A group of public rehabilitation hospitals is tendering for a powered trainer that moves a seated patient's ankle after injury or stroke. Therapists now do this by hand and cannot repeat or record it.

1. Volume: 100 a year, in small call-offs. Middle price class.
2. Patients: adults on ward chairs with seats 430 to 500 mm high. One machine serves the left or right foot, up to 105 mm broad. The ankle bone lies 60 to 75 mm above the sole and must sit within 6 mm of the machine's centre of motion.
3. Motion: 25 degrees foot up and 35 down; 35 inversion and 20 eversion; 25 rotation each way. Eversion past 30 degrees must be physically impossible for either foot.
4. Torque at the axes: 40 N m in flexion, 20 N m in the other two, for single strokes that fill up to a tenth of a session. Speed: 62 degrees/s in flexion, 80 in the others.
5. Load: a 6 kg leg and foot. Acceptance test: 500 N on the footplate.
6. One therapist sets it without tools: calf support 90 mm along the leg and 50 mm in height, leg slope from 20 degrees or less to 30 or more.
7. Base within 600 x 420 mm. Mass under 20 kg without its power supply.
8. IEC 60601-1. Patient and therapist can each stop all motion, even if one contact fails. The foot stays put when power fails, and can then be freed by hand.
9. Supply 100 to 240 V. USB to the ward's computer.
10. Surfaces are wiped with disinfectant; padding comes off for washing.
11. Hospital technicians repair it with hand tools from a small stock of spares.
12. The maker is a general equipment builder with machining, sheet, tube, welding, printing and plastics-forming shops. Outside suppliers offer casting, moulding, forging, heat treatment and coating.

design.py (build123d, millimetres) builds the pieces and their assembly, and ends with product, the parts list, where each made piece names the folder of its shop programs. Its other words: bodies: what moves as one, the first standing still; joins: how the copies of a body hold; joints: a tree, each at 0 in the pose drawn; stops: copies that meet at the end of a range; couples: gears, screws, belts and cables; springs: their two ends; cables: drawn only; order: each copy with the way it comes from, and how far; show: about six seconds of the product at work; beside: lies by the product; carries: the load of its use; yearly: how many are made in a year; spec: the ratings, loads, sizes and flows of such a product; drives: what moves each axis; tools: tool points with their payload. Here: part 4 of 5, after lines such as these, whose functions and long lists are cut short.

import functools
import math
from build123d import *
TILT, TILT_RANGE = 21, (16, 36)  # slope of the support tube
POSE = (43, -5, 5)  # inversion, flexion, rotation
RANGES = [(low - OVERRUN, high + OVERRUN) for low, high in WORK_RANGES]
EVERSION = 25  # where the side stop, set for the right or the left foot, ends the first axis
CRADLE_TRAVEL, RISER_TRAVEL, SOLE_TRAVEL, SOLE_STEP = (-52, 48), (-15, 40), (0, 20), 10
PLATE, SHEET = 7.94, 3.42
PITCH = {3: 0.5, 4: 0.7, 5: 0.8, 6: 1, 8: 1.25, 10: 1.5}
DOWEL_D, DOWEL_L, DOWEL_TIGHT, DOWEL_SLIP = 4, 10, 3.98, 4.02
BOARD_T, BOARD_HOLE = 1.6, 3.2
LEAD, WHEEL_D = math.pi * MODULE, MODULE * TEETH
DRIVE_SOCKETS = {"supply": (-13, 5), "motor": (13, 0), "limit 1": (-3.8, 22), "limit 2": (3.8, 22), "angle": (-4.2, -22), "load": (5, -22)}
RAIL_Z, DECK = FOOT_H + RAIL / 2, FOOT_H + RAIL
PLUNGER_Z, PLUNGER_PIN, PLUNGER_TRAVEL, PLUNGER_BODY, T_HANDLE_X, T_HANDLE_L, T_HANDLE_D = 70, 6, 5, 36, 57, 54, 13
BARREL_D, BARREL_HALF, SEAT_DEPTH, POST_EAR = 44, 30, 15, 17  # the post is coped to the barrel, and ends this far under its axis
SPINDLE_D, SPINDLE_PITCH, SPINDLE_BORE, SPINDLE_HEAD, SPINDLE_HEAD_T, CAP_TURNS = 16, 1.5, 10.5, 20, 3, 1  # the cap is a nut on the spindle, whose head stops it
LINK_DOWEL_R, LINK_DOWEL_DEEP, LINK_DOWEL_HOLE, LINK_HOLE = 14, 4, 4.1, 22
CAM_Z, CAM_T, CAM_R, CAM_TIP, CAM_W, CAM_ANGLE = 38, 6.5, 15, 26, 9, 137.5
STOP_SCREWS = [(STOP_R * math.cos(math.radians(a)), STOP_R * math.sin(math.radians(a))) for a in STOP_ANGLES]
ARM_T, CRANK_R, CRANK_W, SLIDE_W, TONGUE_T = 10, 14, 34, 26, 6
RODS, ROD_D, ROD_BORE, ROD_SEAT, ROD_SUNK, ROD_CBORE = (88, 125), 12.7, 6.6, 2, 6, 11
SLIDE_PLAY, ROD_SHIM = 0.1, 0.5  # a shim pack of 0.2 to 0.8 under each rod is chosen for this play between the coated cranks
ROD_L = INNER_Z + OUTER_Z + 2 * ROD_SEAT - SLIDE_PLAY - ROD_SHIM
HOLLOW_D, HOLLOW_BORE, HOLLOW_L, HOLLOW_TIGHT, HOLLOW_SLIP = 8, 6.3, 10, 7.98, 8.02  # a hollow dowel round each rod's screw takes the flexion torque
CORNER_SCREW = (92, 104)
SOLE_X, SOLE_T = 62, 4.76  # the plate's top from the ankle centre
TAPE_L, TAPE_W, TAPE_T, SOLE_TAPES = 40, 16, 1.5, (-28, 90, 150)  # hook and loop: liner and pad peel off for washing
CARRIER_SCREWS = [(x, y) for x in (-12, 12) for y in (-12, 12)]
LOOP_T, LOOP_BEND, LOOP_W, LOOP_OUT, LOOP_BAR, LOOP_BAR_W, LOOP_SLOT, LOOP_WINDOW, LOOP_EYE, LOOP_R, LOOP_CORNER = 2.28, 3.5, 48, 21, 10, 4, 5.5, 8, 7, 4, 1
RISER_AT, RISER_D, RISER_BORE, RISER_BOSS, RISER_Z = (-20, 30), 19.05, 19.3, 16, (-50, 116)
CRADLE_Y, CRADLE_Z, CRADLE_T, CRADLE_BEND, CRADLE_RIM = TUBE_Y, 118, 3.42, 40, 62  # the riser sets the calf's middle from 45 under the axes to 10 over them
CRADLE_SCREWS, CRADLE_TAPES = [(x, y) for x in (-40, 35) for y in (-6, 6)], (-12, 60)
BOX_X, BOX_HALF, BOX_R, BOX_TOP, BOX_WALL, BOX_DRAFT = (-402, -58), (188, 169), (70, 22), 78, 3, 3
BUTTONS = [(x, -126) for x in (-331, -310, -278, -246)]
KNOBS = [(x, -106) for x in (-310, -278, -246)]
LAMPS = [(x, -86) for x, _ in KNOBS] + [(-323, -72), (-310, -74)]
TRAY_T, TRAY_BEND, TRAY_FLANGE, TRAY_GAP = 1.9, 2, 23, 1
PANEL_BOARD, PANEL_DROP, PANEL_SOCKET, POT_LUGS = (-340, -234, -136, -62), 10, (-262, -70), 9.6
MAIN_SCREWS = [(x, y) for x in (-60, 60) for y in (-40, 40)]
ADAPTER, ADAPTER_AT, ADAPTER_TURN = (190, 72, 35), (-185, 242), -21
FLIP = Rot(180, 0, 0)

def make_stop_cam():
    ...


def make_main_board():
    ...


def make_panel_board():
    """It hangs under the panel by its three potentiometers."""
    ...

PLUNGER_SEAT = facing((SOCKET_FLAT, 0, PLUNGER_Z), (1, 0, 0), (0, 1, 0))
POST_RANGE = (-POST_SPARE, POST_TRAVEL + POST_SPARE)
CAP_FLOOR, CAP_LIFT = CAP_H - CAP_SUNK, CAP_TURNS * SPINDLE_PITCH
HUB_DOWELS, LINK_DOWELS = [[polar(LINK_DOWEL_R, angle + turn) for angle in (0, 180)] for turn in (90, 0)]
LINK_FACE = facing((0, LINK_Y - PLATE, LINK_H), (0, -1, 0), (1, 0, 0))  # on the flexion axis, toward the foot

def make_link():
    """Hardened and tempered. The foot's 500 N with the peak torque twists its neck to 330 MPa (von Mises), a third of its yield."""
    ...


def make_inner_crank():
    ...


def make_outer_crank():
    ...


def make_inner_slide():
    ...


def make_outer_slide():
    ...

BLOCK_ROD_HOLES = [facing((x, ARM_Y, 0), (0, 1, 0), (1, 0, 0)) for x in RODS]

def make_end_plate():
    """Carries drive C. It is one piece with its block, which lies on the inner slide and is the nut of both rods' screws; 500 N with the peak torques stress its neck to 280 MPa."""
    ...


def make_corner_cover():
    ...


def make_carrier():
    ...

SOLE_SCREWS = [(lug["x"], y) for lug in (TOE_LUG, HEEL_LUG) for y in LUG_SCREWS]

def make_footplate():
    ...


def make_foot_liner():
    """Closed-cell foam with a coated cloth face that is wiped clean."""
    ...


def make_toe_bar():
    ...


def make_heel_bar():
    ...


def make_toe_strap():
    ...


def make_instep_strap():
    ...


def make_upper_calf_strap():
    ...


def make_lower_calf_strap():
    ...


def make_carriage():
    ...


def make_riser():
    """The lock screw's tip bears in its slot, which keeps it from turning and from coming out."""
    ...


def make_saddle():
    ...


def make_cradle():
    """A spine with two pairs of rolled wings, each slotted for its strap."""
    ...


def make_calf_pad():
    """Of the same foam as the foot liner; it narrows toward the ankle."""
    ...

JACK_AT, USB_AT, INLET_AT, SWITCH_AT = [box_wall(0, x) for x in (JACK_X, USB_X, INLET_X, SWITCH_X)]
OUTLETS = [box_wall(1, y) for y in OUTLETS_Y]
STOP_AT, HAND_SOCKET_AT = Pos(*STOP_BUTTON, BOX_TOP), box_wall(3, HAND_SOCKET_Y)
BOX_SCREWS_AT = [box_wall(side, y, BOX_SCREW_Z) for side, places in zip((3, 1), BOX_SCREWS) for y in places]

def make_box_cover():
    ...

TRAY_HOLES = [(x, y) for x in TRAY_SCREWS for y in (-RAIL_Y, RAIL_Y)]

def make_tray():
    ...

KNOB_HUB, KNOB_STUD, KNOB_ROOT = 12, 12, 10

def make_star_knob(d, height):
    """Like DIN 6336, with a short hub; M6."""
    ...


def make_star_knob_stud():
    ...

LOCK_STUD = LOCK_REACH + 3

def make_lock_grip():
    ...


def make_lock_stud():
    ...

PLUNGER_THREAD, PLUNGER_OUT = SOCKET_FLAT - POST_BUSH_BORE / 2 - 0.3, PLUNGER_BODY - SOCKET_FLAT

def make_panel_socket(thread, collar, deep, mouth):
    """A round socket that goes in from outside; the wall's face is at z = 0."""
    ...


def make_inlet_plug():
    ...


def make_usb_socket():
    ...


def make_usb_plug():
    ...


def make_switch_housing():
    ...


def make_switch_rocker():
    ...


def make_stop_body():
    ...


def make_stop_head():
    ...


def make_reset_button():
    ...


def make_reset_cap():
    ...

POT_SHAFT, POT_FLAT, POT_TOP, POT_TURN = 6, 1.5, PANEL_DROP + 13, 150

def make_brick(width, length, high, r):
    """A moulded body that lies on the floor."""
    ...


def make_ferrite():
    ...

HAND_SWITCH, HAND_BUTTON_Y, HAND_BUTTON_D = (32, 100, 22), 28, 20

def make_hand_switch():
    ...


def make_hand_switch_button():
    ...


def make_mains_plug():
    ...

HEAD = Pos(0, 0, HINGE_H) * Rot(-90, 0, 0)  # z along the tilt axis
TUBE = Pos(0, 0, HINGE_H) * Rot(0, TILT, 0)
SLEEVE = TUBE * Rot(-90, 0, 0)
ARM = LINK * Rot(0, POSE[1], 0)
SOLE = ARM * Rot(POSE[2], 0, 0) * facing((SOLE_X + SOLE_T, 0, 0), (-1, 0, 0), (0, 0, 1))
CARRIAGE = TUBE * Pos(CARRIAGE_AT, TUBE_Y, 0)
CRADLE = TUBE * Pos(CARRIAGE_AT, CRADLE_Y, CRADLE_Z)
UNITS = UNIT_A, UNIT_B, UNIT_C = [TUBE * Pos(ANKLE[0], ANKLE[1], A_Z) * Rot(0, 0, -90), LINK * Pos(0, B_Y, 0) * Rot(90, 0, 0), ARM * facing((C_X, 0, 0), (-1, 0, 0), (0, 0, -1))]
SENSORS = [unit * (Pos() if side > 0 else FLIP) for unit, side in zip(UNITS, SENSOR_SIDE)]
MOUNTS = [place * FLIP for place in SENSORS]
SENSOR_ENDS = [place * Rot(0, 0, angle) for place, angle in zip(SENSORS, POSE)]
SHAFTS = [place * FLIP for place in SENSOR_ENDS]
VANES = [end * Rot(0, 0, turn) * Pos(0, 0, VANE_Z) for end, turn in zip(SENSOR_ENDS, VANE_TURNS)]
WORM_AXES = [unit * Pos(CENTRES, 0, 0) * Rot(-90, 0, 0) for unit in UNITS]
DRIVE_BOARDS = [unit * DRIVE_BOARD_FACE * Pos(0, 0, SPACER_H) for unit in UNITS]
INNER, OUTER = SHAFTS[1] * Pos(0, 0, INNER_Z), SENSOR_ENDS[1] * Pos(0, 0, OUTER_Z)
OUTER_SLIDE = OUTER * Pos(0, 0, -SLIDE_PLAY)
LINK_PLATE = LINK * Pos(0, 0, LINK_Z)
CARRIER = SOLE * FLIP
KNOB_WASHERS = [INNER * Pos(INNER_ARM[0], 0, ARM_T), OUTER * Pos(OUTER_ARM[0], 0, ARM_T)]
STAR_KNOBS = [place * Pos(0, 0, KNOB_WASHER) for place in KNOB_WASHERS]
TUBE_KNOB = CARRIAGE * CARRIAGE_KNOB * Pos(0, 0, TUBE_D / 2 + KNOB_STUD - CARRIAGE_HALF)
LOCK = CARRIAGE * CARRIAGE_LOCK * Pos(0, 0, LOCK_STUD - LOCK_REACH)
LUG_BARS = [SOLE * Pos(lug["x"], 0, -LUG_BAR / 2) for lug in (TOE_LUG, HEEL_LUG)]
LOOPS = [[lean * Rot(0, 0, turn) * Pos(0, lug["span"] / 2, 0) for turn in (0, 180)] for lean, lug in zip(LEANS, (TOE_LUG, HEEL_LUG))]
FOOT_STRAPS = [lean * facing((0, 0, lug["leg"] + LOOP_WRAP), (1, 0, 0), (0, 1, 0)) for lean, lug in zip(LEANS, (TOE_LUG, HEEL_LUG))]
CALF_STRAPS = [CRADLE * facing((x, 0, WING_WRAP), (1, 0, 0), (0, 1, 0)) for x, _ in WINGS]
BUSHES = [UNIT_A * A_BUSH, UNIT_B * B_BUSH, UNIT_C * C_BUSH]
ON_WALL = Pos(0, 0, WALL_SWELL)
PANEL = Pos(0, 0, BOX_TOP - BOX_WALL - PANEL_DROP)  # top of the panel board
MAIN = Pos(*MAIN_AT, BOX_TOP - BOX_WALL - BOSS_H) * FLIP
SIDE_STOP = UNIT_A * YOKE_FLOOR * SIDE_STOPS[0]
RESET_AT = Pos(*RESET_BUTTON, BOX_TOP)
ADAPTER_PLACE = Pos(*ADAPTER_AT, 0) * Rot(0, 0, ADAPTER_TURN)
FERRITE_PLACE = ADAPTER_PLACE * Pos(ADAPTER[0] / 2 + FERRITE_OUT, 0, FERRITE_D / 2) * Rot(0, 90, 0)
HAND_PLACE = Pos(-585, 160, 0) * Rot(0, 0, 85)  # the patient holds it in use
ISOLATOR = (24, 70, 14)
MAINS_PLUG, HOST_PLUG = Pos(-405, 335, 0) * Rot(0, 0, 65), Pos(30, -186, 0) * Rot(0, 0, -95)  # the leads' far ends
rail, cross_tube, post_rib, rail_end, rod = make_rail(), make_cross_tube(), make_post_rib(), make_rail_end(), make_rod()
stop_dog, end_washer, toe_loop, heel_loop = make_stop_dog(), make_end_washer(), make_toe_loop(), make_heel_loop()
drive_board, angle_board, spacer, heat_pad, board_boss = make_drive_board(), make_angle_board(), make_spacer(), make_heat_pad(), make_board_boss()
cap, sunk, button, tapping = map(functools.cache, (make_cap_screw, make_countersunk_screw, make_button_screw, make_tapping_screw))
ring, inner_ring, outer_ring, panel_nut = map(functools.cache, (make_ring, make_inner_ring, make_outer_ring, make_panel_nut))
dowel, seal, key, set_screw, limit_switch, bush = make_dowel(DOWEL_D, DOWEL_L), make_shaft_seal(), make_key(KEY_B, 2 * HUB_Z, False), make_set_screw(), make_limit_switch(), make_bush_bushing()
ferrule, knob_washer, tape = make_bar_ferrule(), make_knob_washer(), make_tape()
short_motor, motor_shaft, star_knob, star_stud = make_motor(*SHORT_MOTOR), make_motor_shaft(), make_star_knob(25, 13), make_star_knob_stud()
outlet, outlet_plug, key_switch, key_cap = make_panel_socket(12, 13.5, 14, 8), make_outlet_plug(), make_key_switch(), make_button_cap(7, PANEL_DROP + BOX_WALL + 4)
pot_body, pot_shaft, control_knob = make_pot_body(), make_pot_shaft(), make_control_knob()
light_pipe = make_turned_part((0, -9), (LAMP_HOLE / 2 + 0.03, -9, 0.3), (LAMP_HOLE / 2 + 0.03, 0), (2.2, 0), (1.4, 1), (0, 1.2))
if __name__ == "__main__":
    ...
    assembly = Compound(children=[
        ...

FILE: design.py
        *[LINK_PLATE * Pos(*spot, LINK_DOWEL_DEEP - DOWEL_L) * dowel for spot in LINK_DOWELS],  # Link dowel
        LINK_PLATE * make_link(),  # Link-1
        LINK_PLATE * Pos(0, 0, PLATE) * sunk(8, 20),  # Link screw-1
        *[LINK_PLATE * LINK_FACE * Pos(*spot) * cap(5, 6) for spot in STOP_SCREWS],  # Stop screw
        SHAFTS[1] * Pos(0, 0, CAM_Z) * make_stop_cam(),  # Stop cam-1
        INNER * make_inner_crank(),  # Inner crank-1
        OUTER * make_outer_crank(),  # Outer crank-1
        INNER * make_inner_slide(),  # Inner slide-1
        OUTER_SLIDE * make_outer_slide(),  # Outer slide-1
        *[place * knob_washer for place in KNOB_WASHERS],  # Knob washer
        *[place * star_knob for place in STAR_KNOBS],  # Star knob
        *[place * star_stud for place in STAR_KNOBS],  # Star knob stud
        *[OUTER_SLIDE * Pos(x, 0, ROD_SEAT - ROD_SHIM - ROD_L) * rod for x in RODS],  # Rod
        *[OUTER_SLIDE * Pos(x, 0, ROD_SEAT) * ring(6.1, 12, -ROD_SHIM, 0) for x in RODS],  # Rod shim
        *[OUTER_SLIDE * Pos(x, 0, ARM_T - ROD_SUNK) * cap(6, 120) for x in RODS],  # Rod screw
        *[ARM * place * ring(HOLLOW_BORE, HOLLOW_D, -HOLLOW_L / 2, HOLLOW_L / 2) for place in BLOCK_ROD_HOLES],  # Hollow dowel
        ARM * make_end_plate(),  # End plate-1
        ARM * Pos(0, 0, SLIDE_W / 2) * make_corner_cover(),  # Corner cover-1
        ARM * Pos(*CORNER_SCREW, SLIDE_W / 2 + SHEET) * sunk(4, 10),  # Corner screw-1

        CARRIER * make_carrier(),  # Carrier-1
        SOLE * make_footplate(),  # Footplate-1
        *[SOLE * Pos(*spot, SOLE_T) * sunk(5, 12) for spot in CARRIER_SCREWS],  # Carrier screw
        LUG_BARS[0] * make_toe_bar(),  # Toe bar-1
        LUG_BARS[1] * make_heel_bar(),  # Heel bar-1
        *[SOLE * Pos(*spot, SOLE_T) * sunk(4, 12) for spot in SOLE_SCREWS],  # Bar screw
        *[place * toe_loop for place in LOOPS[0]],  # Toe loop
        *[place * heel_loop for place in LOOPS[1]],  # Heel loop
        *[place * Pos(0, LOOP_T, 0) * Rot(-90, 0, 0) * button(5, 10) for pair in LOOPS for place in pair],  # Loop screw
        *[SOLE * Pos(x, 0, SOLE_T) * Rot(0, 0, 90) * tape for x in SOLE_TAPES],  # Liner tape
        SOLE * Pos(0, 0, SOLE_T) * make_foot_liner(),  # Foot liner-1
        FOOT_STRAPS[0] * make_toe_strap(),  # Toe strap-1
        FOOT_STRAPS[1] * make_instep_strap(),  # Instep strap-1

        CARRIAGE * make_carriage(),  # Carriage-1
        TUBE_KNOB * make_star_knob(32, 13),  # Tube knob-1
        TUBE_KNOB * make_star_knob_stud(),  # Tube knob stud-1
        LOCK * make_lock_grip(),  # Lock handle-1
        LOCK * make_lock_stud(),  # Lock handle stud-1
        CARRIAGE * Pos(*RISER_AT, 0) * make_riser(),  # Riser-1
        CRADLE * Pos(0, 0, -PLATE) * make_saddle(),  # Saddle-1
        CRADLE * make_cradle(),  # Cradle-1
        *[CRADLE * Pos(*spot, CRADLE_T) * sunk(4, 10) for spot in CRADLE_SCREWS],  # Cradle screw
        *[CRADLE * Pos(x, 0, CRADLE_T) * tape for x in CRADLE_TAPES],  # Pad tape
        CRADLE * Pos(0, 0, CRADLE_T) * make_calf_pad(),  # Calf pad-1
        CALF_STRAPS[0] * make_upper_calf_strap(),  # Upper calf strap-1
        CALF_STRAPS[1] * make_lower_calf_strap(),  # Lower calf strap-1

        Pos(0, 0, DECK) * make_tray(),  # Tray-1
        *[Pos(*spot, DECK + TRAY_T) * tapping(3.5, 9.5) for spot in TRAY_HOLES],  # Tray screw
        *[MAIN * Pos(*spot) * board_boss for spot in MAIN_SCREWS],  # Board boss
        MAIN * make_main_board(),  # Main board-1
        *[MAIN * Pos(*spot, BOARD_T) * tapping(2.9, 9.5) for spot in MAIN_SCREWS],  # Main board screw
        Pos() * make_box_cover(),  # Box cover-1
        *[place * ON_WALL * tapping(2.9, 9.5) for place in BOX_SCREWS_AT],  # Box screw
        PANEL * Pos(0, 0, -BOARD_T) * make_panel_board(),  # Panel board-1
        *[PANEL * Pos(*spot) * key_switch for spot in BUTTONS],  # Key switch
        *[PANEL * Pos(*spot) * key_cap for spot in BUTTONS],  # Key cap
        *[PANEL * Pos(*spot) * pot_body for spot in KNOBS],  # Potentiometer
        *[PANEL * Pos(*spot) * pot_shaft for spot in KNOBS],  # Potentiometer shaft
        *[Pos(*spot, BOX_TOP - BOX_WALL) * FLIP * panel_nut(7, 10) for spot in KNOBS],  # Potentiometer nut
        *[PANEL * Pos(*spot) * control_knob for spot in KNOBS],  # Control knob
        *[Pos(*spot, BOX_TOP) * light_pipe for spot in LAMPS],  # Light pipe
        RESET_AT * make_reset_button(),  # Reset button-1
        RESET_AT * make_reset_cap(),  # Reset button cap-1
        JACK_AT * ON_WALL * make_panel_socket(6, 8, 15, 3.6),  # Hand switch jack-1
        JACK_AT * panel_nut(6, 8),  # Jack nut-1
        USB_AT * make_usb_socket(),  # USB socket-1
        USB_AT * make_usb_plug(),  # USB plug-1
        INLET_AT * ON_WALL * make_panel_socket(12, 14, 18, 7.4),  # Supply inlet-1
        INLET_AT * ON_WALL * make_inlet_plug(),  # Supply plug-1
        SWITCH_AT * make_switch_housing(),  # Power switch-1
        SWITCH_AT * make_switch_rocker(),  # Power switch rocker-1
        *[place * ON_WALL * outlet for place in OUTLETS],  # Drive outlet
        *[place * ON_WALL * outlet_plug for place in OUTLETS],  # Drive plug
        *[place * panel_nut(12, 14) for place in (*OUTLETS, INLET_AT, RESET_AT, HAND_SOCKET_AT)],  # Panel nut
        STOP_AT * make_stop_body(),  # Stop button-1
        STOP_AT * make_stop_head(),  # Stop button head-1
        STOP_AT * panel_nut(16, 19),  # Stop button nut-1
        HAND_SOCKET_AT * ON_WALL * outlet,  # Hand switch socket-1
        HAND_SOCKET_AT * ON_WALL * outlet_plug,  # Hand switch plug-1
        HAND_PLACE * make_hand_switch(),  # Hand switch-1
        HAND_PLACE * Pos(0, HAND_BUTTON_Y, HAND_SWITCH[2]) * make_hand_switch_button(),  # Hand switch button-1
        ADAPTER_PLACE * make_brick(*ADAPTER, 4),  # Mains adapter-1
        FERRITE_PLACE * make_ferrite(),  # Lead ferrite-1
        MAINS_PLUG * make_mains_plug(),  # Mains plug-1
        HOST_PLUG * make_brick(*ISOLATOR, 3),  # Computer plug-1
    ])


# ---------------------------------------------------------------- The product
def point(place, *local):
    return [round(v, 3) for v in (place * Pos(*local)).position]


def way(place, *local):
    return [round(v, 5) for v in ((place * Pos(*local)).position - place.position).normalized()]


def copies(name, first, last=None):
    return [f"{name}-{n}" for n in range(first, (last or first) + 1)]


def of_unit(name, k, count=1):
    """The copies of a piece in gear unit k."""
    return copies(name, k * count + 1, (k + 1) * count)


def made(material, finish, *names):
    return {name: {"folder": name.lower().replace(" ", "_"), "material": material, "finish": finish} for name in names}


def standard(size, *names, **more):
    return {name: {"bought": size, **more} for name in names}


def unit(bought, material, finish, grams, thread=None, **more):
    """thread: male, diameter, pitch, from z, to z."""
    if thread:
        more["threads"] = [{"male": thread[0], "d": thread[1], "pitch": thread[2], "from": [0, 0, thread[3]], "to": [0, 0, thread[4]]}]
    return {"bought": bought, "material": material, "finish": finish, "grams": grams, **more}


FLAT_MOTOR = "brushless geared motor 40 x 67 mm, 24 V 80 W, 0.095 N m at 8000 rpm, Hall sensors, planetary head 20:1"
BIG_MOTOR = "brushless geared motor 40 mm, 24 V 120 W, 0.38 N m at 3100 rpm, Hall sensors, planetary head 10:1"
SHAFT_ROLLERS, WORM_BALLS = "taper roller bearing 32904, 20 x 37 x 12", "sealed angular contact ball bearing 7902-2RS, 30 deg, 15 x 28 x 7"
TAPE = "self-adhesive hook-and-loop tape 16 x 40, both halves"
PENDANT = "hand-held patient stop switch, latching red button, 2 NC, 24 V 1 A, with its coiled lead"
STAR, BIG_STAR = "low star knob 25, M6x12 stud", "low star knob 32, M6x12 stud with a brass tip"
HANDLE = "cylindrical clamping handle 17 x 56, M8 dog-point stud"
PLUNGER = "index plunger M10x1 with T-handle and rest position, pin 6, travel 5"
POT, KEY = "PCB potentiometer 9 mm, 10k linear, M7 bush, D shaft", "PCB key switch 12 x 12 with round green cap, 24 V 50 mA"
RESET, ROCKER = "panel push button switch 12 mm, momentary, green, 24 V 2 A", "rocker switch 21 x 15, snap-in, 1-pole, 15 A"
STOP = "emergency stop button 16 mm, 30 mm head, twist release, 2 NC, 24 V 1 A"
NUT_FACES = (-BOX_WALL, -BOX_WALL - 2)

pieces = {
    **made("mild steel S235", "black paint", "Rail", "Cross tube", "Post plate", "Post rib", "Post socket", "Handle bar"),
    **made("PA12", "black plastic", "Rail end"),
    **made("PA12", "white paint", "Cover A rear", "Cover A front", "Cover B main", "Cover B cap", "Cover B motor", "Cover C front", "Cover C rear"),
    **made("stainless steel 304", "polished stainless steel", "Post", "Barrel", "Sleeve", "Lower tube", "Upper tube", "Rod", "Riser", "Bar ferrule"),
    **made("stainless steel 420", "polished stainless steel", "Toe loop", "Heel loop"),
    **made("stainless steel 304", "stainless steel", "Yoke floor", "Yoke end", "Yoke head", "Saddle"),
    **made("stainless steel 303", "polished stainless steel", "Hinge cap"),
    **made("stainless steel 303", "stainless steel", "Carrier", "End washer", "Knob washer", "Spring collar"),
    **made("alloy steel 42CrMo4", "nickel", "Link", "Link hub"),
    **made("alloy steel 42CrMo4", "chrome", "Stop cam", "Inner crank", "Outer crank"),
    **made("alloy steel 42CrMo4", "blackened steel", "Stop dog", "Side stop", "Cap spindle"),
    **made("spring steel", "blackened steel", "Tilt spring"),
    **made("aluminium 6061-T6", "aluminium", "Gearcase", "Mount cheek", "Sensor cheek", "Vane", "Carriage", "Toe bar", "Heel bar"),
    **made("aluminium 7075-T6", "aluminium", "Inner slide", "Outer slide", "End plate"),
    **made("aluminium 5052-H32", "aluminium", "Cover plate A", "Cover plate B", "Cradle", "Tray"),
    **made("aluminium 6061-T6", "white paint", "Footplate"),
    **made("aluminium 5052-H32", "white paint", "Corner cover"),
    **made("steel C45", "bright steel", "Bearing spacer"),
    **made("acetal (POM)", "black plastic", "Post bush"),
    **made("alloy steel 42CrMo4", "bright steel", "Inversion shaft", "Flexion shaft", "Rotation shaft"),
    **made("foam", "black fabric", "Foot liner", "Calf pad"),
    **made("fabric", "black fabric", "Toe strap", "Instep strap", "Upper calf strap", "Lower calf strap"),
    **made("ABS", "gloss white plastic", "Box cover", "Board boss"),
    **made("FR4", "green", "Main board", "Panel board", "Drive board", "Angle board"),
    **standard("ISO4762 M3x12", "Motor screw"), **standard("ISO4762 M4x10", "Cheek screw"), **standard("ISO4762 M5x6", "Stop screw"),
    **standard("ISO4762 M6x12", "Guide screw"), **standard("ISO4762 M6x120", "Rod screw"), **standard("ISO4762 M10x35", "Draw screw"),
    **standard("ISO10642 M3x6", "Short cover screw", finish="stainless steel"), **standard("ISO10642 M3x8", "Cover screw", "Plate screw", finish="blackened steel"),
    **standard("ISO10642 M3x10", "Long cover screw", finish="blackened steel"),
    **standard("ISO10642 M4x10", "Cradle screw", "Corner screw", "Collar screw"), **standard("ISO10642 M4x12", "Bar screw"), **standard("ISO10642 M4x14", "Insert screw"),
    **standard("ISO10642 M5x12", "Carrier screw"), **standard("ISO10642 M5x16", "Mount screw"),
    **standard("ISO10642 M6x16", "End screw"), **standard("ISO10642 M8x20", "Link screw"),
    **standard("ISO7380 M3x10", "Switch screw"), **standard("ISO7380 M3x12", "Board screw"), **standard("ISO7380 M5x10", "Loop screw"),
    **standard("TAPPING 2.9x9.5", "Box screw", "Main board screw"), **standard("TAPPING 3.5x9.5", "Tray screw"), **standard("TAPPING 3.5x13", "Rail screw", finish="blackened steel"),
    **standard("ISO4026 M3x6", "Vane screw"), **standard("ISO2338 4x10", "Cheek dowel", "Link dowel"), **standard("ISO2338 3x8", "Spacer pin", "Vane pin"),
    **standard("INSERT M4x6", "Cover insert"), **standard("FOOT 20x3", "Foot"),
    "Tilt pin": unit("hardened dowel pin 6 m6 x 24, steel, ISO 8734", "hardened steel, 60 HRC", "ground steel", 5.3),
    "Spring pin": unit("hardened dowel pin 6 m6 x 30, steel, ISO 8734", "hardened steel, 60 HRC", "ground steel", 6.6),
    "Pilot bush": unit("wrapped plain bush 18 x 20 x 8, PTFE-lined, ISO 3547", "steel, lined with bronze and PTFE", "steel", 3.6),
    "Hollow dowel": unit("hollow dowel pin 8 m6 x 10, bore 6.3, steel", "steel", "ground steel", 1.5),
    "Rod shim": unit("shim rings 6 x 12, steel, DIN 988, packed to 0.5", "steel strip, cold rolled", "steel", 0.33),
    "Preload shim": unit("shim rings 20 x 28, steel, DIN 988, packed to 1", "steel strip, cold rolled", "steel", 2.4),
    "Worm": unit("worm of a matched set, 35 centres, module 1.6, one start, case-hardened and ground", "case-hardening steel 16MnCr5, 60 HRC", "ground steel", 89),
    "Worm wheel": unit("throated worm wheel of a matched set, 35 centres, module 1.6, 30 teeth, CuSn12Ni2", "phosphor bronze", "bronze", 168),
    "Worm shim": unit("shim ring 20 x 28 x 0.5, steel, DIN 988", "steel strip, cold rolled", "steel", 1.2),
    "Spring shim": unit("shim ring 18 x 25 x 0.5, steel, DIN 988", "steel strip, cold rolled", "steel", 0.9),
    "Worm spring": unit("disc spring 25 x 12.2 x 1.5, 2.05 free, squeezed to 1.67 (series A of DIN 2093)", "spring steel 51CrV4", "blackened steel", 4.4),
    "Shaft shim": unit("bearing shim rings 33 x 37, steel, packed to 0.5", "steel strip, cold rolled", "steel", 0.85),
    "Heat pad": unit("self-adhesive thermal gap pad 8 x 8 x 1.2, 6 W/m K", "silicone", "grey rubber", 0.2),
    "Liner tape": unit(TAPE, "pa6", "black fabric", 0.5),
    "Pad tape": unit(TAPE, "pa6", "black fabric", 0.5),
    "Shaft bearing inner": unit(SHAFT_ROLLERS, "bearing steel 100Cr6", "ground steel", 36),
    "Shaft bearing outer": unit(SHAFT_ROLLERS, "bearing steel 100Cr6", "ground steel", 19),
    "Worm bearing inner": unit(WORM_BALLS, "steel", "bright steel", 5),
    "Worm bearing outer": unit(WORM_BALLS, "steel", "bright steel", 11),
    "Shaft seal": unit("rotary shaft seal 20 x 30 x 4, type A, nbr", "rubber", "black rubber", 4),
    "Wheel key": unit("parallel key DIN6885 B 6 x 6 x 16, steel C45", "steel C45", "bright steel", 4.5),
    "Hub key": unit("parallel key DIN6885 A 4 x 4 x 12, steel C45", "steel C45", "bright steel", 1.4),
    "Flat gearmotor": unit(FLAT_MOTOR, "steel", "blackened steel", 395),
    "Flat gearmotor shaft": unit(FLAT_MOTOR, "steel", "bright steel", 13),
    "Long gearmotor": unit(BIG_MOTOR, "steel", "blackened steel", 900),
    "Long gearmotor shaft": unit(BIG_MOTOR, "steel", "bright steel", 13),
    "Load washer": unit("strain gauge load washer 28 x 21 x 8, 10 kN, 350 ohm bridge", "stainless steel", "stainless steel", 15),
    "Ring magnet": unit("ring magnet 30 x 24 x 4, magnetised across its diameter", "neodymium", "nickel", 7.6),
    "Limit switch": unit("inductive proximity switch 20 x 8 x 6.5 with a locating peg, end sensing, 2 mm on all metals (factor 1), 24 V, NPN normally closed", "pbt", "blue plastic", 3),
    "Board spacer": unit("aluminium round spacer M3 x 6, plain, outside 6", "aluminium", "aluminium", 0.33),
    "Cable bush": unit("strain relief bushing, hole 10 x 9, round cord 5", "pa6", "black plastic", 0.95),
    "Star knob": unit(STAR, "pa6, glass-filled", "black plastic", 5),
    "Tube knob": unit(BIG_STAR, "pa6, glass-filled", "black plastic", 9),
    "Tube knob stud": unit(BIG_STAR, "zinc steel", "zinc steel", 5.8, (True, 6, 1, 0, -KNOB_STUD)),
    "Star knob stud": unit(STAR, "zinc steel", "zinc steel", 5.8, (True, 6, 1, 0, -KNOB_STUD)),
    "Lock handle": unit(HANDLE, "bakelite", "black plastic", 14),
    "Lock handle stud": unit(HANDLE, "zinc steel", "zinc steel", 34, (True, 8, 1.25, 0, 5 - LOCK_STUD)),
    "Plunger body": unit(PLUNGER, "stainless steel", "stainless steel", 13, (True, 10, 1, 0, -PLUNGER_THREAD)),
    "Plunger pin": unit(PLUNGER, "steel pin with a pa6 handle", "black plastic", 17),
    "Foam grip": unit("foam handle grip for 19 mm tube, 100 long", "foam", "black rubber", 5),
    "Rail plug": unit("ribbed tube end plug for square tube 25.4 x 1.5", "LDPE", "black plastic", 4),
    "Tube plug": unit("ribbed tube end plug for round tube 31.75 x 2", "LDPE", "black plastic", 4),
    "Key switch": unit(KEY, "pa66", "black plastic", 1),
    "Key cap": unit(KEY, "abs", "green plastic", 0.5),
    "Potentiometer": unit(POT, "zinc steel", "zinc steel", 3.4, (True, 7, 0.75, PANEL_DROP, PANEL_DROP + 5)),
    "Potentiometer shaft": unit(POT, "aluminium", "aluminium", 1.1),
    "Potentiometer nut": unit("panel nut M7x0.75", "brass", "nickel", 0.7, (False, 7, 0.75, *NUT_FACES)),
    "Control knob": unit("push-on control knob 14 x 12 for a 6 mm D shaft", "abs", "#1d62b8 plastic", 1.2),
    "Light pipe": unit("press-fit light pipe 3 x 9 with crush ribs, tinted", "PC", "#3a3d14 plastic", 0.1),
    "Reset button": unit(RESET, "pa66", "black plastic", 3, (True, 12, 1, 0, -8)),
    "Reset button cap": unit(RESET, "abs", "green plastic", 0.7),
    "Hand switch jack": unit("3.5 mm panel jack socket, M6x0.5, 24 V 0.5 A", "brass", "nickel", 2, (True, 6, 0.5, 0, -8)),
    "Jack nut": unit("panel nut M6x0.5", "brass", "nickel", 0.4, (False, 6, 0.5, *NUT_FACES)),
    "USB socket": unit("USB mini-B panel socket, snap-in, with its lead", "pa66", "grey plastic", 3),
    "USB plug": unit("USB mini-B plug, moulded on its lead", "PVC", "black plastic", 4),
    "Computer plug": unit("USB-A plug with a medical 4 kV isolator, moulded on its lead", "PVC", "black plastic", 26),
    "Supply inlet": unit("DC barrel panel socket 7.4 x 5.0, M12x1, 24 V 15 A", "brass", "nickel", 7, (True, 12, 1, 0, -8)),
    "Supply plug": unit("DC barrel plug 7.4 x 5.0, 24 V 15 A, moulded on the adapter's lead", "PVC", "black plastic", 8),
    "Power switch": unit(ROCKER, "pa66", "grey plastic", 3),
    "Power switch rocker": unit(ROCKER, "pa66", "grey plastic", 1),
    "Drive outlet": unit("keyed push-pull panel socket, 4 poles, M12x1, 24 V 8 A", "brass", "nickel", 7, (True, 12, 1, 0, -8)),
    "Drive plug": unit("keyed push-pull cable plug, 4 poles, 24 V 8 A", "brass", "nickel", 9),
    "Panel nut": unit("panel nut M12x1", "brass", "nickel", 1, (False, 12, 1, *NUT_FACES)),
    "Stop button": unit(STOP, "pa6", "yellow plastic", 10, (True, 16, 1, 0, -10)),
    "Stop button head": unit(STOP, "pa6", "red plastic", 6),
    "Stop button nut": unit("panel nut M16x1", "brass", "nickel", 2, (False, 16, 1, *NUT_FACES)),
    "Hand switch": unit(PENDANT, "abs", "grey plastic", 45),
    "Hand switch button": unit(PENDANT, "abs", "red plastic", 3),
    "Hand switch socket": unit("push-pull panel socket, 4 poles, keyed unlike the drives', M12x1, 24 V 2 A", "brass", "nickel", 7, (True, 12, 1, 0, -8)),
    "Hand switch plug": unit("push-pull cable plug, 4 poles, keyed unlike the drives', 24 V 2 A", "brass", "nickel", 9),
    "Mains adapter": unit("medical desktop power supply, class II, 100-240 V to 24 V 12.5 A, 300 W, fused, with overload and thermal cut-out", "PC", "black plastic", 880),
    "Lead ferrite": unit("ferrite sleeve 16 x 30, moulded on the adapter's lead", "ferrite in PVC", "black plastic", 14),
    "Mains plug": unit("two-pin mains plug 250 V 6 A, moulded on its lead", "PVC", "black plastic", 18),
}

OUTPUT_SHAFTS = ["Inversion shaft-1", "Flexion shaft-1", "Rotation shaft-1"]
MOTOR_CASES = ["Flat gearmotor-1", "Long gearmotor-1", "Flat gearmotor-2"]
MOTOR_SHAFTS = ["Flat gearmotor shaft-1", "Long gearmotor shaft-1", "Flat gearmotor shaft-2"]
AXES = ["inversion", "flexion", "rotation"]
DEPTH_KNOBS = ["inner knob", "outer knob"]
CARRIERS, CARRIED = ["tube", "link", "foot frame"], ["link", "cranks", "footplate"]


def fixed_in_unit(k):
    counts = {"Gearcase": 1, "Mount cheek": 1, "Sensor cheek": 1, "Cheek screw": 8, "Cheek dowel": 2, "Shaft bearing outer": 2, "Shaft seal": 2, "Worm bearing outer": 2,
              "Shaft shim": 2, "Preload shim": 1, "Worm shim": 1, "Spring shim": 1, "Worm spring": 2, "Bearing spacer": 1, "Spacer pin": 1, "Heat pad": 1, "Load washer": 1, "Motor screw": 4,
              "Limit switch": 2, "Switch screw": 2, "Angle board": 1, "Drive board": 1, "Board spacer": 6, "Board screw": 6, "Mount screw": 4, "Cable bush": 1}
    return [MOTOR_CASES[k]] + [copy for name, count in counts.items() for copy in of_unit(name, k, count)]

def turning_in_unit(k):
    counts = {"Wheel key": 1, "Worm wheel": 1, "Shaft bearing inner": 2, "Vane pin": 1, "Vane": 1, "Ring magnet": 1, "Vane screw": 1}
    return [OUTPUT_SHAFTS[k]] + [copy for name, count in counts.items() for copy in of_unit(name, k, count)]


bodies = {
    "frame": ["Rail-1"],
    "plunger": ["Plunger pin-1"],
    "post": ["Post-1", "Barrel-1", *copies("Pilot bush", 1, 2), "Tilt spring-1", "Spring collar-1", "Collar screw-1"],
    "tube": ["Sleeve-1", "Tilt pin-1", "Spring pin-1", "Cap spindle-1", "Draw screw-1", "Lower tube-1", "Upper tube-1", "Tube plug-1", "Yoke floor-1", "Yoke end-1", "Yoke head-1", "Side stop-1", *fixed_in_unit(0),
             "Cover A rear-1", "Cover A front-1", "Cover plate A-1", *copies("Plate screw", 1, 4), *copies("Short cover screw", 1, 6), *copies("Long cover screw", 1, 2)],
    "cap": ["Hinge cap-1"],
    "carriage": ["Carriage-1", "Guide screw-2", "Tube knob-1", "Tube knob stud-1", "Lock handle-1", "Lock handle stud-1"],
    "cradle": ["Riser-1", "Saddle-1", "Cradle-1", *copies("Cradle screw", 1, 4), *copies("Pad tape", 1, 2), "Calf pad-1", "Upper calf strap-1", "Lower calf strap-1"],
    "link": [*turning_in_unit(0), "Stop dog-1", "End washer-1", "End screw-1", "Hub key-1", "Link hub-1", *copies("Link dowel", 1, 2), "Link-1", "Link screw-1", *copies("Stop screw", 1, 2),
             *fixed_in_unit(1), "Cover B main-1", "Cover B cap-1", "Cover B motor-1", "Cover plate B-1", *copies("Plate screw", 5, 6), *copies("Cover screw", 1, 6),
             *copies("Long cover screw", 3, 6), *copies("Cover insert", 1, 2), *copies("Insert screw", 1, 2)],
    "cranks": [*turning_in_unit(1), "Stop cam-1", "Inner crank-1", "Outer crank-1", *copies("End washer", 2, 3), *copies("End screw", 2, 3)],
    "foot frame": ["Inner slide-1", "Outer slide-1", *copies("Rod", 1, 2), *copies("Rod shim", 1, 2),
                   *copies("Rod screw", 1, 2), *copies("Hollow dowel", 1, 2), "Corner cover-1", "Corner screw-1", "End plate-1", *fixed_in_unit(2), "Cover C front-1", "Cover C rear-1",
                   "Cover screw-7", *copies("Long cover screw", 7, 10)],
    **{name: [f"Knob washer-{n}", f"Star knob-{n}", f"Star knob stud-{n}"] for n, name in enumerate(DEPTH_KNOBS, 1)},
    "footplate": [*turning_in_unit(2), "Stop dog-2", "End washer-4", "End screw-4", "Carrier-1", "Footplate-1", *copies("Carrier screw", 1, 4), "Toe bar-1", "Heel bar-1",
                  *copies("Bar screw", 1, 4), *copies("Toe loop", 1, 2), *copies("Heel loop", 1, 2), *copies("Loop screw", 1, 4), *copies("Liner tape", 1, 3), "Foot liner-1", "Toe strap-1", "Instep strap-1"],
    **{f"{AXES[k]} worm": [*of_unit("Worm", k), *of_unit("Worm bearing inner", k, 2), MOTOR_SHAFTS[k]] for k in range(3)},
    **{f"knob {n}": [f"Potentiometer shaft-{n}", f"Control knob-{n}"] for n in (1, 2, 3)},
}

joins = [
    # MIG on the black steel frame, TIG on the stainless pieces
    *[[f"Cross tube-{c}", f"Rail-{r}", "weld"] for c in (1, 2) for r in (1, 2)], ["Post plate-1", "Cross tube-1", "weld"], ["Post socket-1", "Post plate-1", "weld"],
    *[[rib, other, "weld"] for rib in copies("Post rib", 1, 2) for other in ("Post plate-1", "Cross tube-1")],
    ["Post-1", "Barrel-1", "weld"], ["Lower tube-1", "Sleeve-1", "weld"], ["Lower tube-1", "Yoke head-1", "weld"], ["Upper tube-1", "Yoke end-1", "weld"],
    ["Yoke end-1", "Yoke floor-1", "weld"], ["Yoke head-1", "Yoke floor-1", "weld"], ["Riser-1", "Saddle-1", "weld"],
    *[[f"Foot-{n + 1}", under, "glue"] for n, under in enumerate(["Rail-1", "Rail-2", "Rail end-1", "Rail end-2", "Post plate-1"])],
    *[[f"Rail plug-{n}", f"Rail-{n}", "press"] for n in (1, 2)], ["Tube plug-1", "Upper tube-1", "press"], ["Foam grip-1", "Handle bar-1", "press"],
    ["Post bush-1", "Post socket-1", "press"], *[[ferrule, "Handle bar-1", "glue"] for ferrule in copies("Bar ferrule", 1, 2)],
    *[[pin, "Sleeve-1", "press"] for pin in ("Tilt pin-1", "Spring pin-1")], ["Pilot bush-1", "Barrel-1", "press"], ["Pilot bush-2", "Spring collar-1", "press"],
    *[[dowel, "Link hub-1", "press"] for dowel in copies("Link dowel", 1, 2)], *[[dowel, "End plate-1", "press"] for dowel in copies("Hollow dowel", 1, 2)],
    *[[insert, "Cover B main-1", "press"] for insert in copies("Cover insert", 1, 2)],  # knurled, and melted in
    *[[f"Cable bush-{k + 1}", cover, "snap"] for k, cover in enumerate(["Cover A rear-1", "Cover B main-1", "Cover C front-1"])],
    # One half of each tape sticks to the metal and the other to the foam, which parts from it by hand
    *[[tape, other, "glue"] for tape in copies("Liner tape", 1, 3) for other in ("Footplate-1", "Foot liner-1")],
    *[[tape, other, "glue"] for tape in copies("Pad tape", 1, 2) for other in ("Cradle-1", "Calf pad-1")],
    # Each strap closes round both its anchors by hook and loop
    *[["Toe strap-1", loop, "tie"] for loop in copies("Toe loop", 1, 2)], *[["Instep strap-1", loop, "tie"] for loop in copies("Heel loop", 1, 2)],
    ["Upper calf strap-1", "Cradle-1", "tie"], ["Lower calf strap-1", "Cradle-1", "tie"],
    *[[boss, "Box cover-1", "glue"] for boss in copies("Board boss", 1, 4)], *[[pipe, "Box cover-1", "press"] for pipe in copies("Light pipe", 1, 5)],
    *[[part, "Panel board-1", "solder"] for part in copies("Key switch", 1, 4) + copies("Potentiometer", 1, 3)],
    *[[f"Control knob-{n}", f"Potentiometer shaft-{n}", "press"] for n in (1, 2, 3)],
    ["USB socket-1", "Box cover-1", "snap"], ["Power switch-1", "Box cover-1", "snap"],
    # The plugs are held by their sockets' contact springs, the drive plugs and the hand switch's by a push-pull latch
    ["USB plug-1", "USB socket-1", "press"], ["Supply plug-1", "Supply inlet-1", "press"], *[[f"Drive plug-{n}", f"Drive outlet-{n}", "press"] for n in (1, 2, 3)],
    ["Hand switch plug-1", "Hand switch socket-1", "press"],
]
for k in range(3):
    cheeks = of_unit("Mount cheek", k) + of_unit("Sensor cheek", k)
    joins += [[dowel, f"Gearcase-{k + 1}", "press"] for dowel in of_unit("Cheek dowel", k, 2) + of_unit("Spacer pin", k)]
    joins += [[seal, cheek, "press"] for seal, cheek in zip(of_unit("Shaft seal", k, 2), cheeks)]
    joins += [[part, OUTPUT_SHAFTS[k], "press"] for part in of_unit("Shaft bearing inner", k, 2) + of_unit("Vane pin", k)]
    joins += [[of_unit("Worm bearing inner", k, 2)[1], f"Worm-{k + 1}", "press"]]
    joins += [[f"Ring magnet-{k + 1}", f"Vane-{k + 1}", "glue"], [f"Heat pad-{k + 1}", f"Gearcase-{k + 1}", "glue"]]
# Medium thread locker holds the screws in the shafts' ends, the vane, motor, mount, stop, guide, rod, collar, draw, carrier and loop screws
# and the cones on the star knobs' studs; it is not listed as a join


def slide(name, on, moves, place, along, travel, **more):
    return {"name": name, "type": "slide", "on": on, "moves": moves, "at": point(place, 0, 0, 0), "axis": way(place, *along), "range": list(travel), **more}


def hinge(name, on, moves, place, **more):
    return {"name": name, "type": "hinge", "on": on, "moves": moves, "at": point(place, 0, 0, 0), "axis": way(place, 0, 0, 1), **more}


def hand_screw(name, on, place, pitch, turns):
    return {"name": name, "type": "screw", "on": on, "moves": name, "at": point(place, 0, 0, 0), "axis": way(place, 0, 0, 1), "pitch": pitch, "range": [0, 360 * turns]}


KNOB_TURNS = 2.5  # they free the cones; without power the foot frame then draws out by hand, 20 mm from housing B
TILT_LIFT = -CAP_LIFT
SWINGS = [[end - angle for end in swing] for swing, angle in zip([(-EVERSION, RANGES[0][1]), *RANGES[1:]], POSE)]  # as set for the right foot
TILTS = [end - TILT for end in TILT_RANGE]
joints = [
    slide("plunger", "frame", "plunger", PLUNGER_SEAT, (0, 0, 1), (0, PLUNGER_TRAVEL)),
    slide("post height", "frame", "post", Pos(0, 0, PLUNGER_Z), (0, 0, 1), POST_RANGE, after={"plunger": PLUNGER_TRAVEL}, holds_by=["Plunger pin-1", "Post-1"]),
    {**hinge("tilt", "post", "tube", HEAD), "type": "turn-slide", "range": {"slide": [TILT_LIFT, 0], "turn": TILTS},
     "after": {"cap": 360 * CAP_TURNS, "tilt.slide": TILT_LIFT}, "holds_by": ["Sleeve-1", "Barrel-1"]},
    hand_screw("cap", "tube", HEAD * Pos(0, 0, BARREL_HALF), SPINDLE_PITCH, CAP_TURNS),
    slide("cradle reach", "tube", "carriage", CARRIAGE, (1, 0, 0), CRADLE_TRAVEL, holds_by=["Tube knob stud-1", "Upper tube-1"]),
    slide("cradle height", "carriage", "cradle", CARRIAGE * Pos(*RISER_AT, 0), (0, 0, 1), RISER_TRAVEL, holds_by=["Lock handle stud-1", "Riser-1"]),
    hinge(AXES[0], CARRIERS[0], CARRIED[0], SENSORS[0], range=SWINGS[0]),
    hinge(AXES[1], CARRIERS[1], CARRIED[1], SENSORS[1], range=SWINGS[1]),
    slide("sole depth", "cranks", "foot frame", KNOB_WASHERS[0], (1, 0, 0), SOLE_TRAVEL, after={name: 360 * KNOB_TURNS for name in DEPTH_KNOBS}, holds_by=["Knob washer-1", "Inner crank-1"]),
    *[hand_screw(name, "foot frame", place, PITCH[6], KNOB_TURNS) for name, place in zip(DEPTH_KNOBS, KNOB_WASHERS)],
    hinge(AXES[2], CARRIERS[2], CARRIED[2], SENSORS[2], range=SWINGS[2]),
    *[hinge(f"{AXES[k]} worm", CARRIERS[k], f"{AXES[k]} worm", WORM_AXES[k]) for k in range(3)],
    *[hinge(f"knob {n + 1}", "frame", f"knob {n + 1}", PANEL * Pos(*spot), range=[-POT_TURN, POT_TURN]) for n, spot in enumerate(KNOBS)],
]
stops = [{"joint": joint, "at": end, "between": pair} for joint, ends, pair in [
    ("post height", POST_RANGE, ["Post-1", "Guide screw-1"]), ("tilt.turn", TILTS, ["Tilt pin-1", "Barrel-1"]), ("cap", [360 * CAP_TURNS], ["Hinge cap-1", "Cap spindle-1"]),
    ("cradle reach", CRADLE_TRAVEL, ["Guide screw-2", "Upper tube-1"]), ("cradle height", RISER_TRAVEL, ["Riser-1", "Lock handle stud-1"]),
    ("sole depth", SOLE_TRAVEL, ["Star knob stud-1", "Inner crank-1"]), ("inversion", SWINGS[0][:1], ["Stop dog-1", "Side stop-1"]), ("inversion", SWINGS[0][1:], ["Stop dog-1", "Yoke floor-1"]),
    ("flexion", SWINGS[1][:1], ["Stop cam-1", "Stop screw-2"]), ("flexion", SWINGS[1][1:], ["Stop cam-1", "Stop screw-1"]),
    ("rotation", SWINGS[2], ["Stop dog-2", "End plate-1"])] for end in ends]

# Resistors at each bridge limit the peak to 1.3 times the rating, whatever the controller asks. The drivers short the windings when they stop.
drives = [{"joint": AXES[k], "by": [MOTOR_CASES[k], MOTOR_SHAFTS[k]], "rated": rated, "peak": peak, "speed": speed}
          for k, (rated, peak, speed) in enumerate([(20, 26, 80), (40, 52, 62), (20, 26, 80)])]


# ---- Order of assembly
def put(names, place=None, *direction, travel=40, **more):
    step = {"put": [names] if isinstance(names, str) else names, **more}
    return {**step, "from": way(place, *direction), "travel": travel} if place else step


def group(name, *steps):
    return {"group": name, "steps": list(steps)}


WORLD = Pos()


def gear_unit(k):
    name, worm, n = AXES[k], WORM_AXES[k], k + 1
    worm_bearings = list(zip(of_unit("Worm bearing inner", k, 2), of_unit("Worm bearing outer", k, 2)))
    shaft_bearings = list(zip(of_unit("Shaft bearing inner", k, 2), of_unit("Shaft bearing outer", k, 2)))
    shims, cheek_screws, spacers, screws = of_unit("Shaft shim", k, 2), of_unit("Cheek screw", k, 8), of_unit("Board spacer", k, 6), of_unit("Board screw", k, 6)
    sides = list(zip((f"Mount cheek-{n}", f"Sensor cheek-{n}"), (MOUNTS[k], SENSORS[k]), shaft_bearings, of_unit("Shaft seal", k, 2), of_unit("Cheek dowel", k, 2)))
    return [
        group(f"{name} worm", put(f"Worm-{n}"), put(list(worm_bearings[1]), worm, 0, 0, -1, travel=20)),
        group(f"{name} wheel", put(OUTPUT_SHAFTS[k]), put(f"Wheel key-{n}", SHAFTS[k], 1, 0, 0, travel=10), put(f"Worm wheel-{n}", SHAFTS[k], 0, 0, 1, travel=75),
              *[put(list(bearing), place, 0, 0, 1, travel=55) for _, place, bearing, _, _ in sides]),
        *[group(cheek[:-2] + " " + name, put(cheek), put(seal, place, 0, 0, -1, travel=20)) for cheek, place, _, seal, _ in sides],
        group(f"{name} vane", put(f"Vane-{n}"), put(f"Ring magnet-{n}", SENSORS[k], 0, 0, 1, travel=10)),
        group(f"{name} unit", put(f"Gearcase-{n}"), *[put(dowel, place, 0, 0, 1, travel=10) for _, place, _, _, dowel in sides],
              *[put(part, worm, 0, 0, -1, travel=70) for part in (f"Spring shim-{n}", *of_unit("Worm spring", k, 2)[::-1], f"Worm shim-{n}", list(worm_bearings[0]))],
              put(f"Spacer pin-{n}", worm, 1, 0, 0, travel=12), put(f"@{name} wheel", SENSORS[k], 0, 0, 1, travel=80),
              *[put(part, MOUNTS[k], 0, 0, 1, travel=50) for part in (shims[0], f"@Mount cheek {name}")], put(cheek_screws[:4], MOUNTS[k], 0, 0, 1, travel=20),
              *[put(part, SENSORS[k], 0, 0, 1, travel=50) for part in (shims[1], f"@Sensor cheek {name}")], put(cheek_screws[4:], SENSORS[k], 0, 0, 1, travel=20),
              put(f"Bearing spacer-{n}", worm, 0, 0, -1, travel=60), put(f"@{name} worm", worm, 0, 0, -1, travel=70, lead=round(LEAD, 4), at=point(worm, 0, 0, 0)),
              *[put(part, worm, 0, 0, -1, travel=30) for part in (f"Preload shim-{n}", f"Load washer-{n}", [MOTOR_CASES[k], MOTOR_SHAFTS[k]], of_unit("Motor screw", k, 4))],
              put(f"Vane pin-{n}", VANES[k], 0, 1, 0, travel=12), put(f"@{name} vane", SENSORS[k], 0, 0, 1, travel=35), put(f"Vane screw-{n}", VANES[k], -1, 0, 0, travel=12),
              put(of_unit("Limit switch", k, 2), SENSORS[k], 0, 0, 1, travel=15), put(of_unit("Switch screw", k, 2), SENSORS[k], 0, 0, 1, travel=15),
              *[put(part, SENSORS[k], 0, 0, 1, travel=15) for part in (spacers[4:], f"Angle board-{n}", screws[4:])],
              *[put(part, worm, 0, 0, -1, travel=15) for part in (f"Heat pad-{n}", spacers[:4], f"Drive board-{n}", screws[:4])]),
    ]


def from_above(*parts, place=WORLD, travel=30):
    return [put(part, place, 0, 0, 1, travel=travel) for part in parts]


def through_wall(parts, nut, place):
    return from_above(parts, place=place) + [put(nut, place, 0, 0, -1, travel=30)]


# Each gearcase is packed with worm gear grease before its second cheek goes on. The drive cables go through their covers before their inner plugs are fitted
order = [
    group("floor frame", put("Cross tube-1"), put("Rail-1", WORLD, 0, -1, 0), put("Rail-2", WORLD, 0, 1, 0), *from_above("Cross tube-2", "Post plate-1", "Post socket-1", copies("Post rib", 1, 2))),
    group("post", put("Post-1"), *from_above("Barrel-1"), *from_above("Pilot bush-1", place=HEAD, travel=65)),
    group("collar", put("Spring collar-1"), *from_above("Pilot bush-2", place=HEAD, travel=12)),
    group("tube", put("Yoke floor-1"), *from_above(["Yoke end-1", "Yoke head-1"], place=TUBE), put("Upper tube-1", TUBE, -1, 0, 0), put("Lower tube-1", TUBE, 1, 0, 0), put("Sleeve-1", TUBE, 1, 0, 0)),
    group("riser", put("Riser-1"), *from_above("Saddle-1", place=TUBE)),
    *[step for k in range(3) for step in gear_unit(k)],
    group("cover A", put("Cover A rear-1"), *from_above("Cable bush-1", place=BUSHES[0], travel=10)),
    group("cover B", put("Cover B main-1"), *from_above(copies("Cover insert", 1, 2), place=UNIT_B, travel=10), *from_above("Cable bush-2", place=BUSHES[1], travel=10)),
    group("cover C", put("Cover C front-1"), *from_above("Cable bush-3", place=BUSHES[2], travel=10)),
    group("drive A", put("@tube"), *from_above(["Tilt pin-1", "Spring pin-1"], place=SLEEVE, travel=20), *from_above("@inversion unit", place=UNIT_A, travel=80),
          *from_above(of_unit("Mount screw", 0, 4), "Stop dog-1", "End washer-1", "End screw-1", place=MOUNTS[0], travel=20), put("Hub key-1", SENSOR_ENDS[0], 1, 0, 0, travel=8),
          *[put(part, UNIT_A, 1, 0, 0, travel=70) for part in ("Cover plate A-1", copies("Plate screw", 1, 4), "Cover A front-1", copies("Short cover screw", 1, 6))],
          *[put(part, UNIT_A, -1, 0, 0, travel=60) for part in ("@cover A", copies("Long cover screw", 1, 2))], *from_above("Side stop-1", place=SIDE_STOP)),
    group("drive B", put("@flexion unit"), put("Cover plate B-1", UNIT_B, -1, 0, 0), put(copies("Plate screw", 5, 6), UNIT_B, -1, 0, 0),
          put("Cover B cap-1", UNIT_B, 1, 0, 0, travel=70), put("Cover B motor-1", UNIT_B, 0, -1, 0, travel=200), put(copies("Long cover screw", 3, 6), UNIT_B, 1, 0, 0),
          put("@cover B", UNIT_B, -1, 0, 0, travel=80), put(copies("Cover screw", 1, 6), UNIT_B, -1, 0, 0),
          *from_above("Link-1", of_unit("Mount screw", 1, 4), copies("Insert screw", 1, 2), copies("Stop screw", 1, 2), "Stop cam-1", "Inner crank-1", "End washer-2", "End screw-2", place=INNER),
          *from_above("Outer crank-1", "End washer-3", "End screw-3", place=OUTER)),
    group("drive C", put("@rotation unit"), put("@cover C", UNIT_C, 0, 1, 0, travel=50), put("Cover screw-7", UNIT_C, 0, 1, 0),
          put("Cover C rear-1", UNIT_C, 0, -1, 0, travel=110), put(copies("Long cover screw", 7, 10), UNIT_C, 1, 0, 0),
          *from_above("End plate-1", of_unit("Mount screw", 2, 4), place=MOUNTS[2], travel=50),
          *from_above(copies("Hollow dowel", 1, 2), "Inner slide-1", copies("Rod", 1, 2), copies("Rod shim", 1, 2), "Outer slide-1", place=OUTER), *from_above(copies("Rod screw", 1, 2), place=OUTER, travel=125),
          *from_above("Corner cover-1", "Corner screw-1", place=ARM), *from_above("Stop dog-2", "Carrier-1", "End washer-4", "End screw-4", place=SOLE)),
    group("footplate", put("Footplate-1"), put(["Toe bar-1", "Heel bar-1"], SOLE, 0, 0, -1), *from_above(copies("Bar screw", 1, 4), place=SOLE),
          *[put(part, SOLE, 0, side, 0) for n, side in ((1, 1), (2, -1)) for part in ([f"Toe loop-{n}", f"Heel loop-{n}"], [f"Loop screw-{n}", f"Loop screw-{n + 2}"])]),
    group("handle", put("Handle bar-1"), put("Foam grip-1", WORLD, 0, 1, 0, travel=180),
          put("Bar ferrule-1", WORLD, 0, -1, 0, travel=60), put("Bar ferrule-2", WORLD, 0, 1, 0, travel=60), put("Rail end-1", WORLD, 0, -1, 0), put("Rail end-2", WORLD, 0, 1, 0)),
    group("panel", put("Panel board-1"), *[put([f"Key switch-{n}", f"Key cap-{n}"], WORLD, 0, 0, 1) for n in (1, 2, 3, 4)],
          *[put([f"Potentiometer-{n}", f"Potentiometer shaft-{n}"], WORLD, 0, 0, 1) for n in (1, 2, 3)]),
    group("box cover", put("Box cover-1"), put("@panel", WORLD, 0, 0, -1, travel=50), *from_above(copies("Potentiometer nut", 1, 3), copies("Control knob", 1, 3), copies("Light pipe", 1, 5)),
          *through_wall(["Reset button-1", "Reset button cap-1"], "Panel nut-5", RESET_AT), *through_wall("Hand switch jack-1", "Jack nut-1", JACK_AT),
          *through_wall("Supply inlet-1", "Panel nut-4", INLET_AT), *through_wall(["Stop button-1", "Stop button head-1"], "Stop button nut-1", STOP_AT),
          *through_wall(copies("Drive outlet", 1, 3), copies("Panel nut", 1, 3), OUTLETS[0]), *through_wall("Hand switch socket-1", "Panel nut-6", HAND_SOCKET_AT),
          *from_above("USB socket-1", ["Power switch-1", "Power switch rocker-1"], place=USB_AT),
          *from_above(copies("Board boss", 1, 4), "Main board-1", copies("Main board screw", 1, 4), place=MAIN, travel=50)),
    group("cap", put("Hinge cap-1"), *from_above("Cap spindle-1", place=HEAD)),
    *[group(name, put([f"Star knob-{n}", f"Star knob stud-{n}"]), put(f"Knob washer-{n}", place, 0, 0, -1, travel=15)) for n, (name, place) in enumerate(zip(DEPTH_KNOBS, KNOB_WASHERS), 1)],
    put("@floor frame"), put(copies("Rail plug", 1, 2), WORLD, -1, 0, 0), put("@handle", WORLD, 1, 0, 0), put(copies("Foot", 1, 5), WORLD, 0, 0, -1, travel=10),
    *from_above(copies("Rail screw", 1, 4)), *from_above("Post bush-1", "@post", travel=90), put("Guide screw-1", WORLD, -1, 0, 0, travel=15), put(["Plunger body-1", "Plunger pin-1"], WORLD, 1, 0, 0, travel=20),
    *from_above("Tray-1", copies("Tray screw", 1, 4)), *from_above("@box cover", travel=60),
    *from_above(copies("Box screw", 1, 2), place=BOX_SCREWS_AT[0], travel=12), *from_above(copies("Box screw", 3, 4), place=BOX_SCREWS_AT[2], travel=12),
    put("@drive A", WORLD, 0, -1, 0, travel=70), *from_above("Tilt spring-1", "@collar", place=HEAD, travel=55), put("Collar screw-1", WORLD, -1, 0, 0, travel=12),
    *from_above("@cap", "Draw screw-1", place=HEAD, travel=50),
    *from_above("Link hub-1", copies("Link dowel", 1, 2), "@drive B", "Link screw-1", place=TUBE),
    put("@drive C", ARM, 1, 0, 0, travel=60), *[put("@" + name, place, 0, 0, 1, travel=15) for name, place in zip(DEPTH_KNOBS, KNOB_WASHERS)],
    *from_above("@footplate", copies("Carrier screw", 1, 4), copies("Liner tape", 1, 3), "Foot liner-1", place=SOLE, travel=20), put(["Toe strap-1", "Instep strap-1"], in_place="threaded"),
    put("Carriage-1", TUBE, -1, 0, 0, travel=130), put("Guide screw-2", TUBE, 0, 0, -1, travel=15), put("Tube plug-1", TUBE, -1, 0, 0),
    put(["Tube knob-1", "Tube knob stud-1"], TUBE, 0, -1, 0), *from_above("@riser", place=TUBE, travel=100), put(["Lock handle-1", "Lock handle stud-1"], TUBE, 0, -1, 0, travel=60),
    *from_above("Cradle-1", copies("Cradle screw", 1, 4), copies("Pad tape", 1, 2), "Calf pad-1", place=TUBE, travel=70), put(["Upper calf strap-1", "Lower calf strap-1"], in_place="threaded"),
    *from_above(copies("Drive plug", 1, 3), place=OUTLETS[0], travel=15), *from_above(["USB plug-1", "Supply plug-1"], place=USB_AT, travel=15),
    *from_above("Hand switch plug-1", place=HAND_SOCKET_AT, travel=15), *from_above(["Mains adapter-1", "Lead ferrite-1", "Mains plug-1", "Computer plug-1"], ["Hand switch-1", "Hand switch button-1"]),
]


# ---- Electrics
# 24 V 12.5 A: mains adapter - supply inlet - power switch - 1.5 mm2 leads - main board, back-up fuse F1 (15 A). F5 (1 A) feeds the converter and the stop loop.
# 24 V motor rail, 12 A: behind relays K2 and K1 (16 A) in series. Each coil runs through its own NC contact of the stop button and of the patient's hand switch,
#   so either button, or a pulled plug, opens both. After a reset the controller closes K1, and the rail charges through it from 33 ohm and a 0.2 A resettable fuse;
#   K2 follows only above 16 V, so never on a short. With K1 open the rail is dead. The controller reads both contacts and both stop channels at every start.
#   Each drive outlet has its fuse: 5 A for unit A or C (3.9 A, 5.1 at the peak), 7.5 A for unit B (6 A, 7.8 at the peak), over 2 x 1 mm2 and a CAN pair; the controller keeps their sum under 12 A.
# 3.3 V 0.5 A: converter on the main board, for its controller, CAN and the panel board (potentiometers, keys, lamps) over the panel lead; the reset button and the jack
#   (a start and pause key) are inputs. The computer's USB lead carries data only, through the isolator in its plug. All is behind the class II adapter, so no piece needs an earth.
#   No two of the main board's signal sockets take the same plug.
# Each drive board: three-phase bridge (limited to 5.1 A, or to 7.8 A with the solder bridge closed in unit B) and Hall inputs over the motor lead; its own 3.3 V 0.5 A for the angle
#   board (SSI, angle lead) and the load washer (bridge amplifier, load lead); 24 V behind a 50 mA resettable fuse, and one input, for each limit switch over that switch's lead.
#   A tripped switch or a broken lead shuts the bridge off through a gate, without the controller; only for 1.5 s after a reset can it drive back. The worms hold, so there are no brakes.
#   The bridge's heat, 4 W at the rated torque, goes through its pad (3 K/W) into the gearcase. The rating is for single strokes, 15 % of a session;
#   a thermistor beside the gearcase's boss lowers the current from 55 C, which keeps the covers under 41 C.
#   Each angle sensor is trimmed for its place beside the ring, and the rest of its error is tabled against the motor's Hall counts from stop to stop.
PLUG_H, CORE_D = 17, 1.7  # a mated power plug above its board; inside cover C the cores run side by side without their jacket


def at(body, place, spot, heading=None):
    return [body, point(place, *spot), way(place, *heading) if heading else None]


def cable(d, cores, *points, finish="black rubber"):
    """Where no heading is given, it runs smoothly from the point before to the next."""
    for before, here, after in zip(points, points[1:], points[2:]):
        if not here[2]:
            here[2] = way(WORLD, *((Vector(here[1]) - Vector(before[1])).normalized() + (Vector(after[1]) - Vector(here[1])).normalized()))
    return {"d": d, "cores": cores, "finish": finish, "through": list(points)}


def loose(body, *spots):
    return [at(body, WORLD, spot) for spot in spots]


def into_drive_board(k, socket, rise):
    return [at(CARRIERS[k], DRIVE_BOARDS[k], (*DRIVE_SOCKETS[socket], z), (0, 0, -1)) for z in (rise, BOARD_T)]
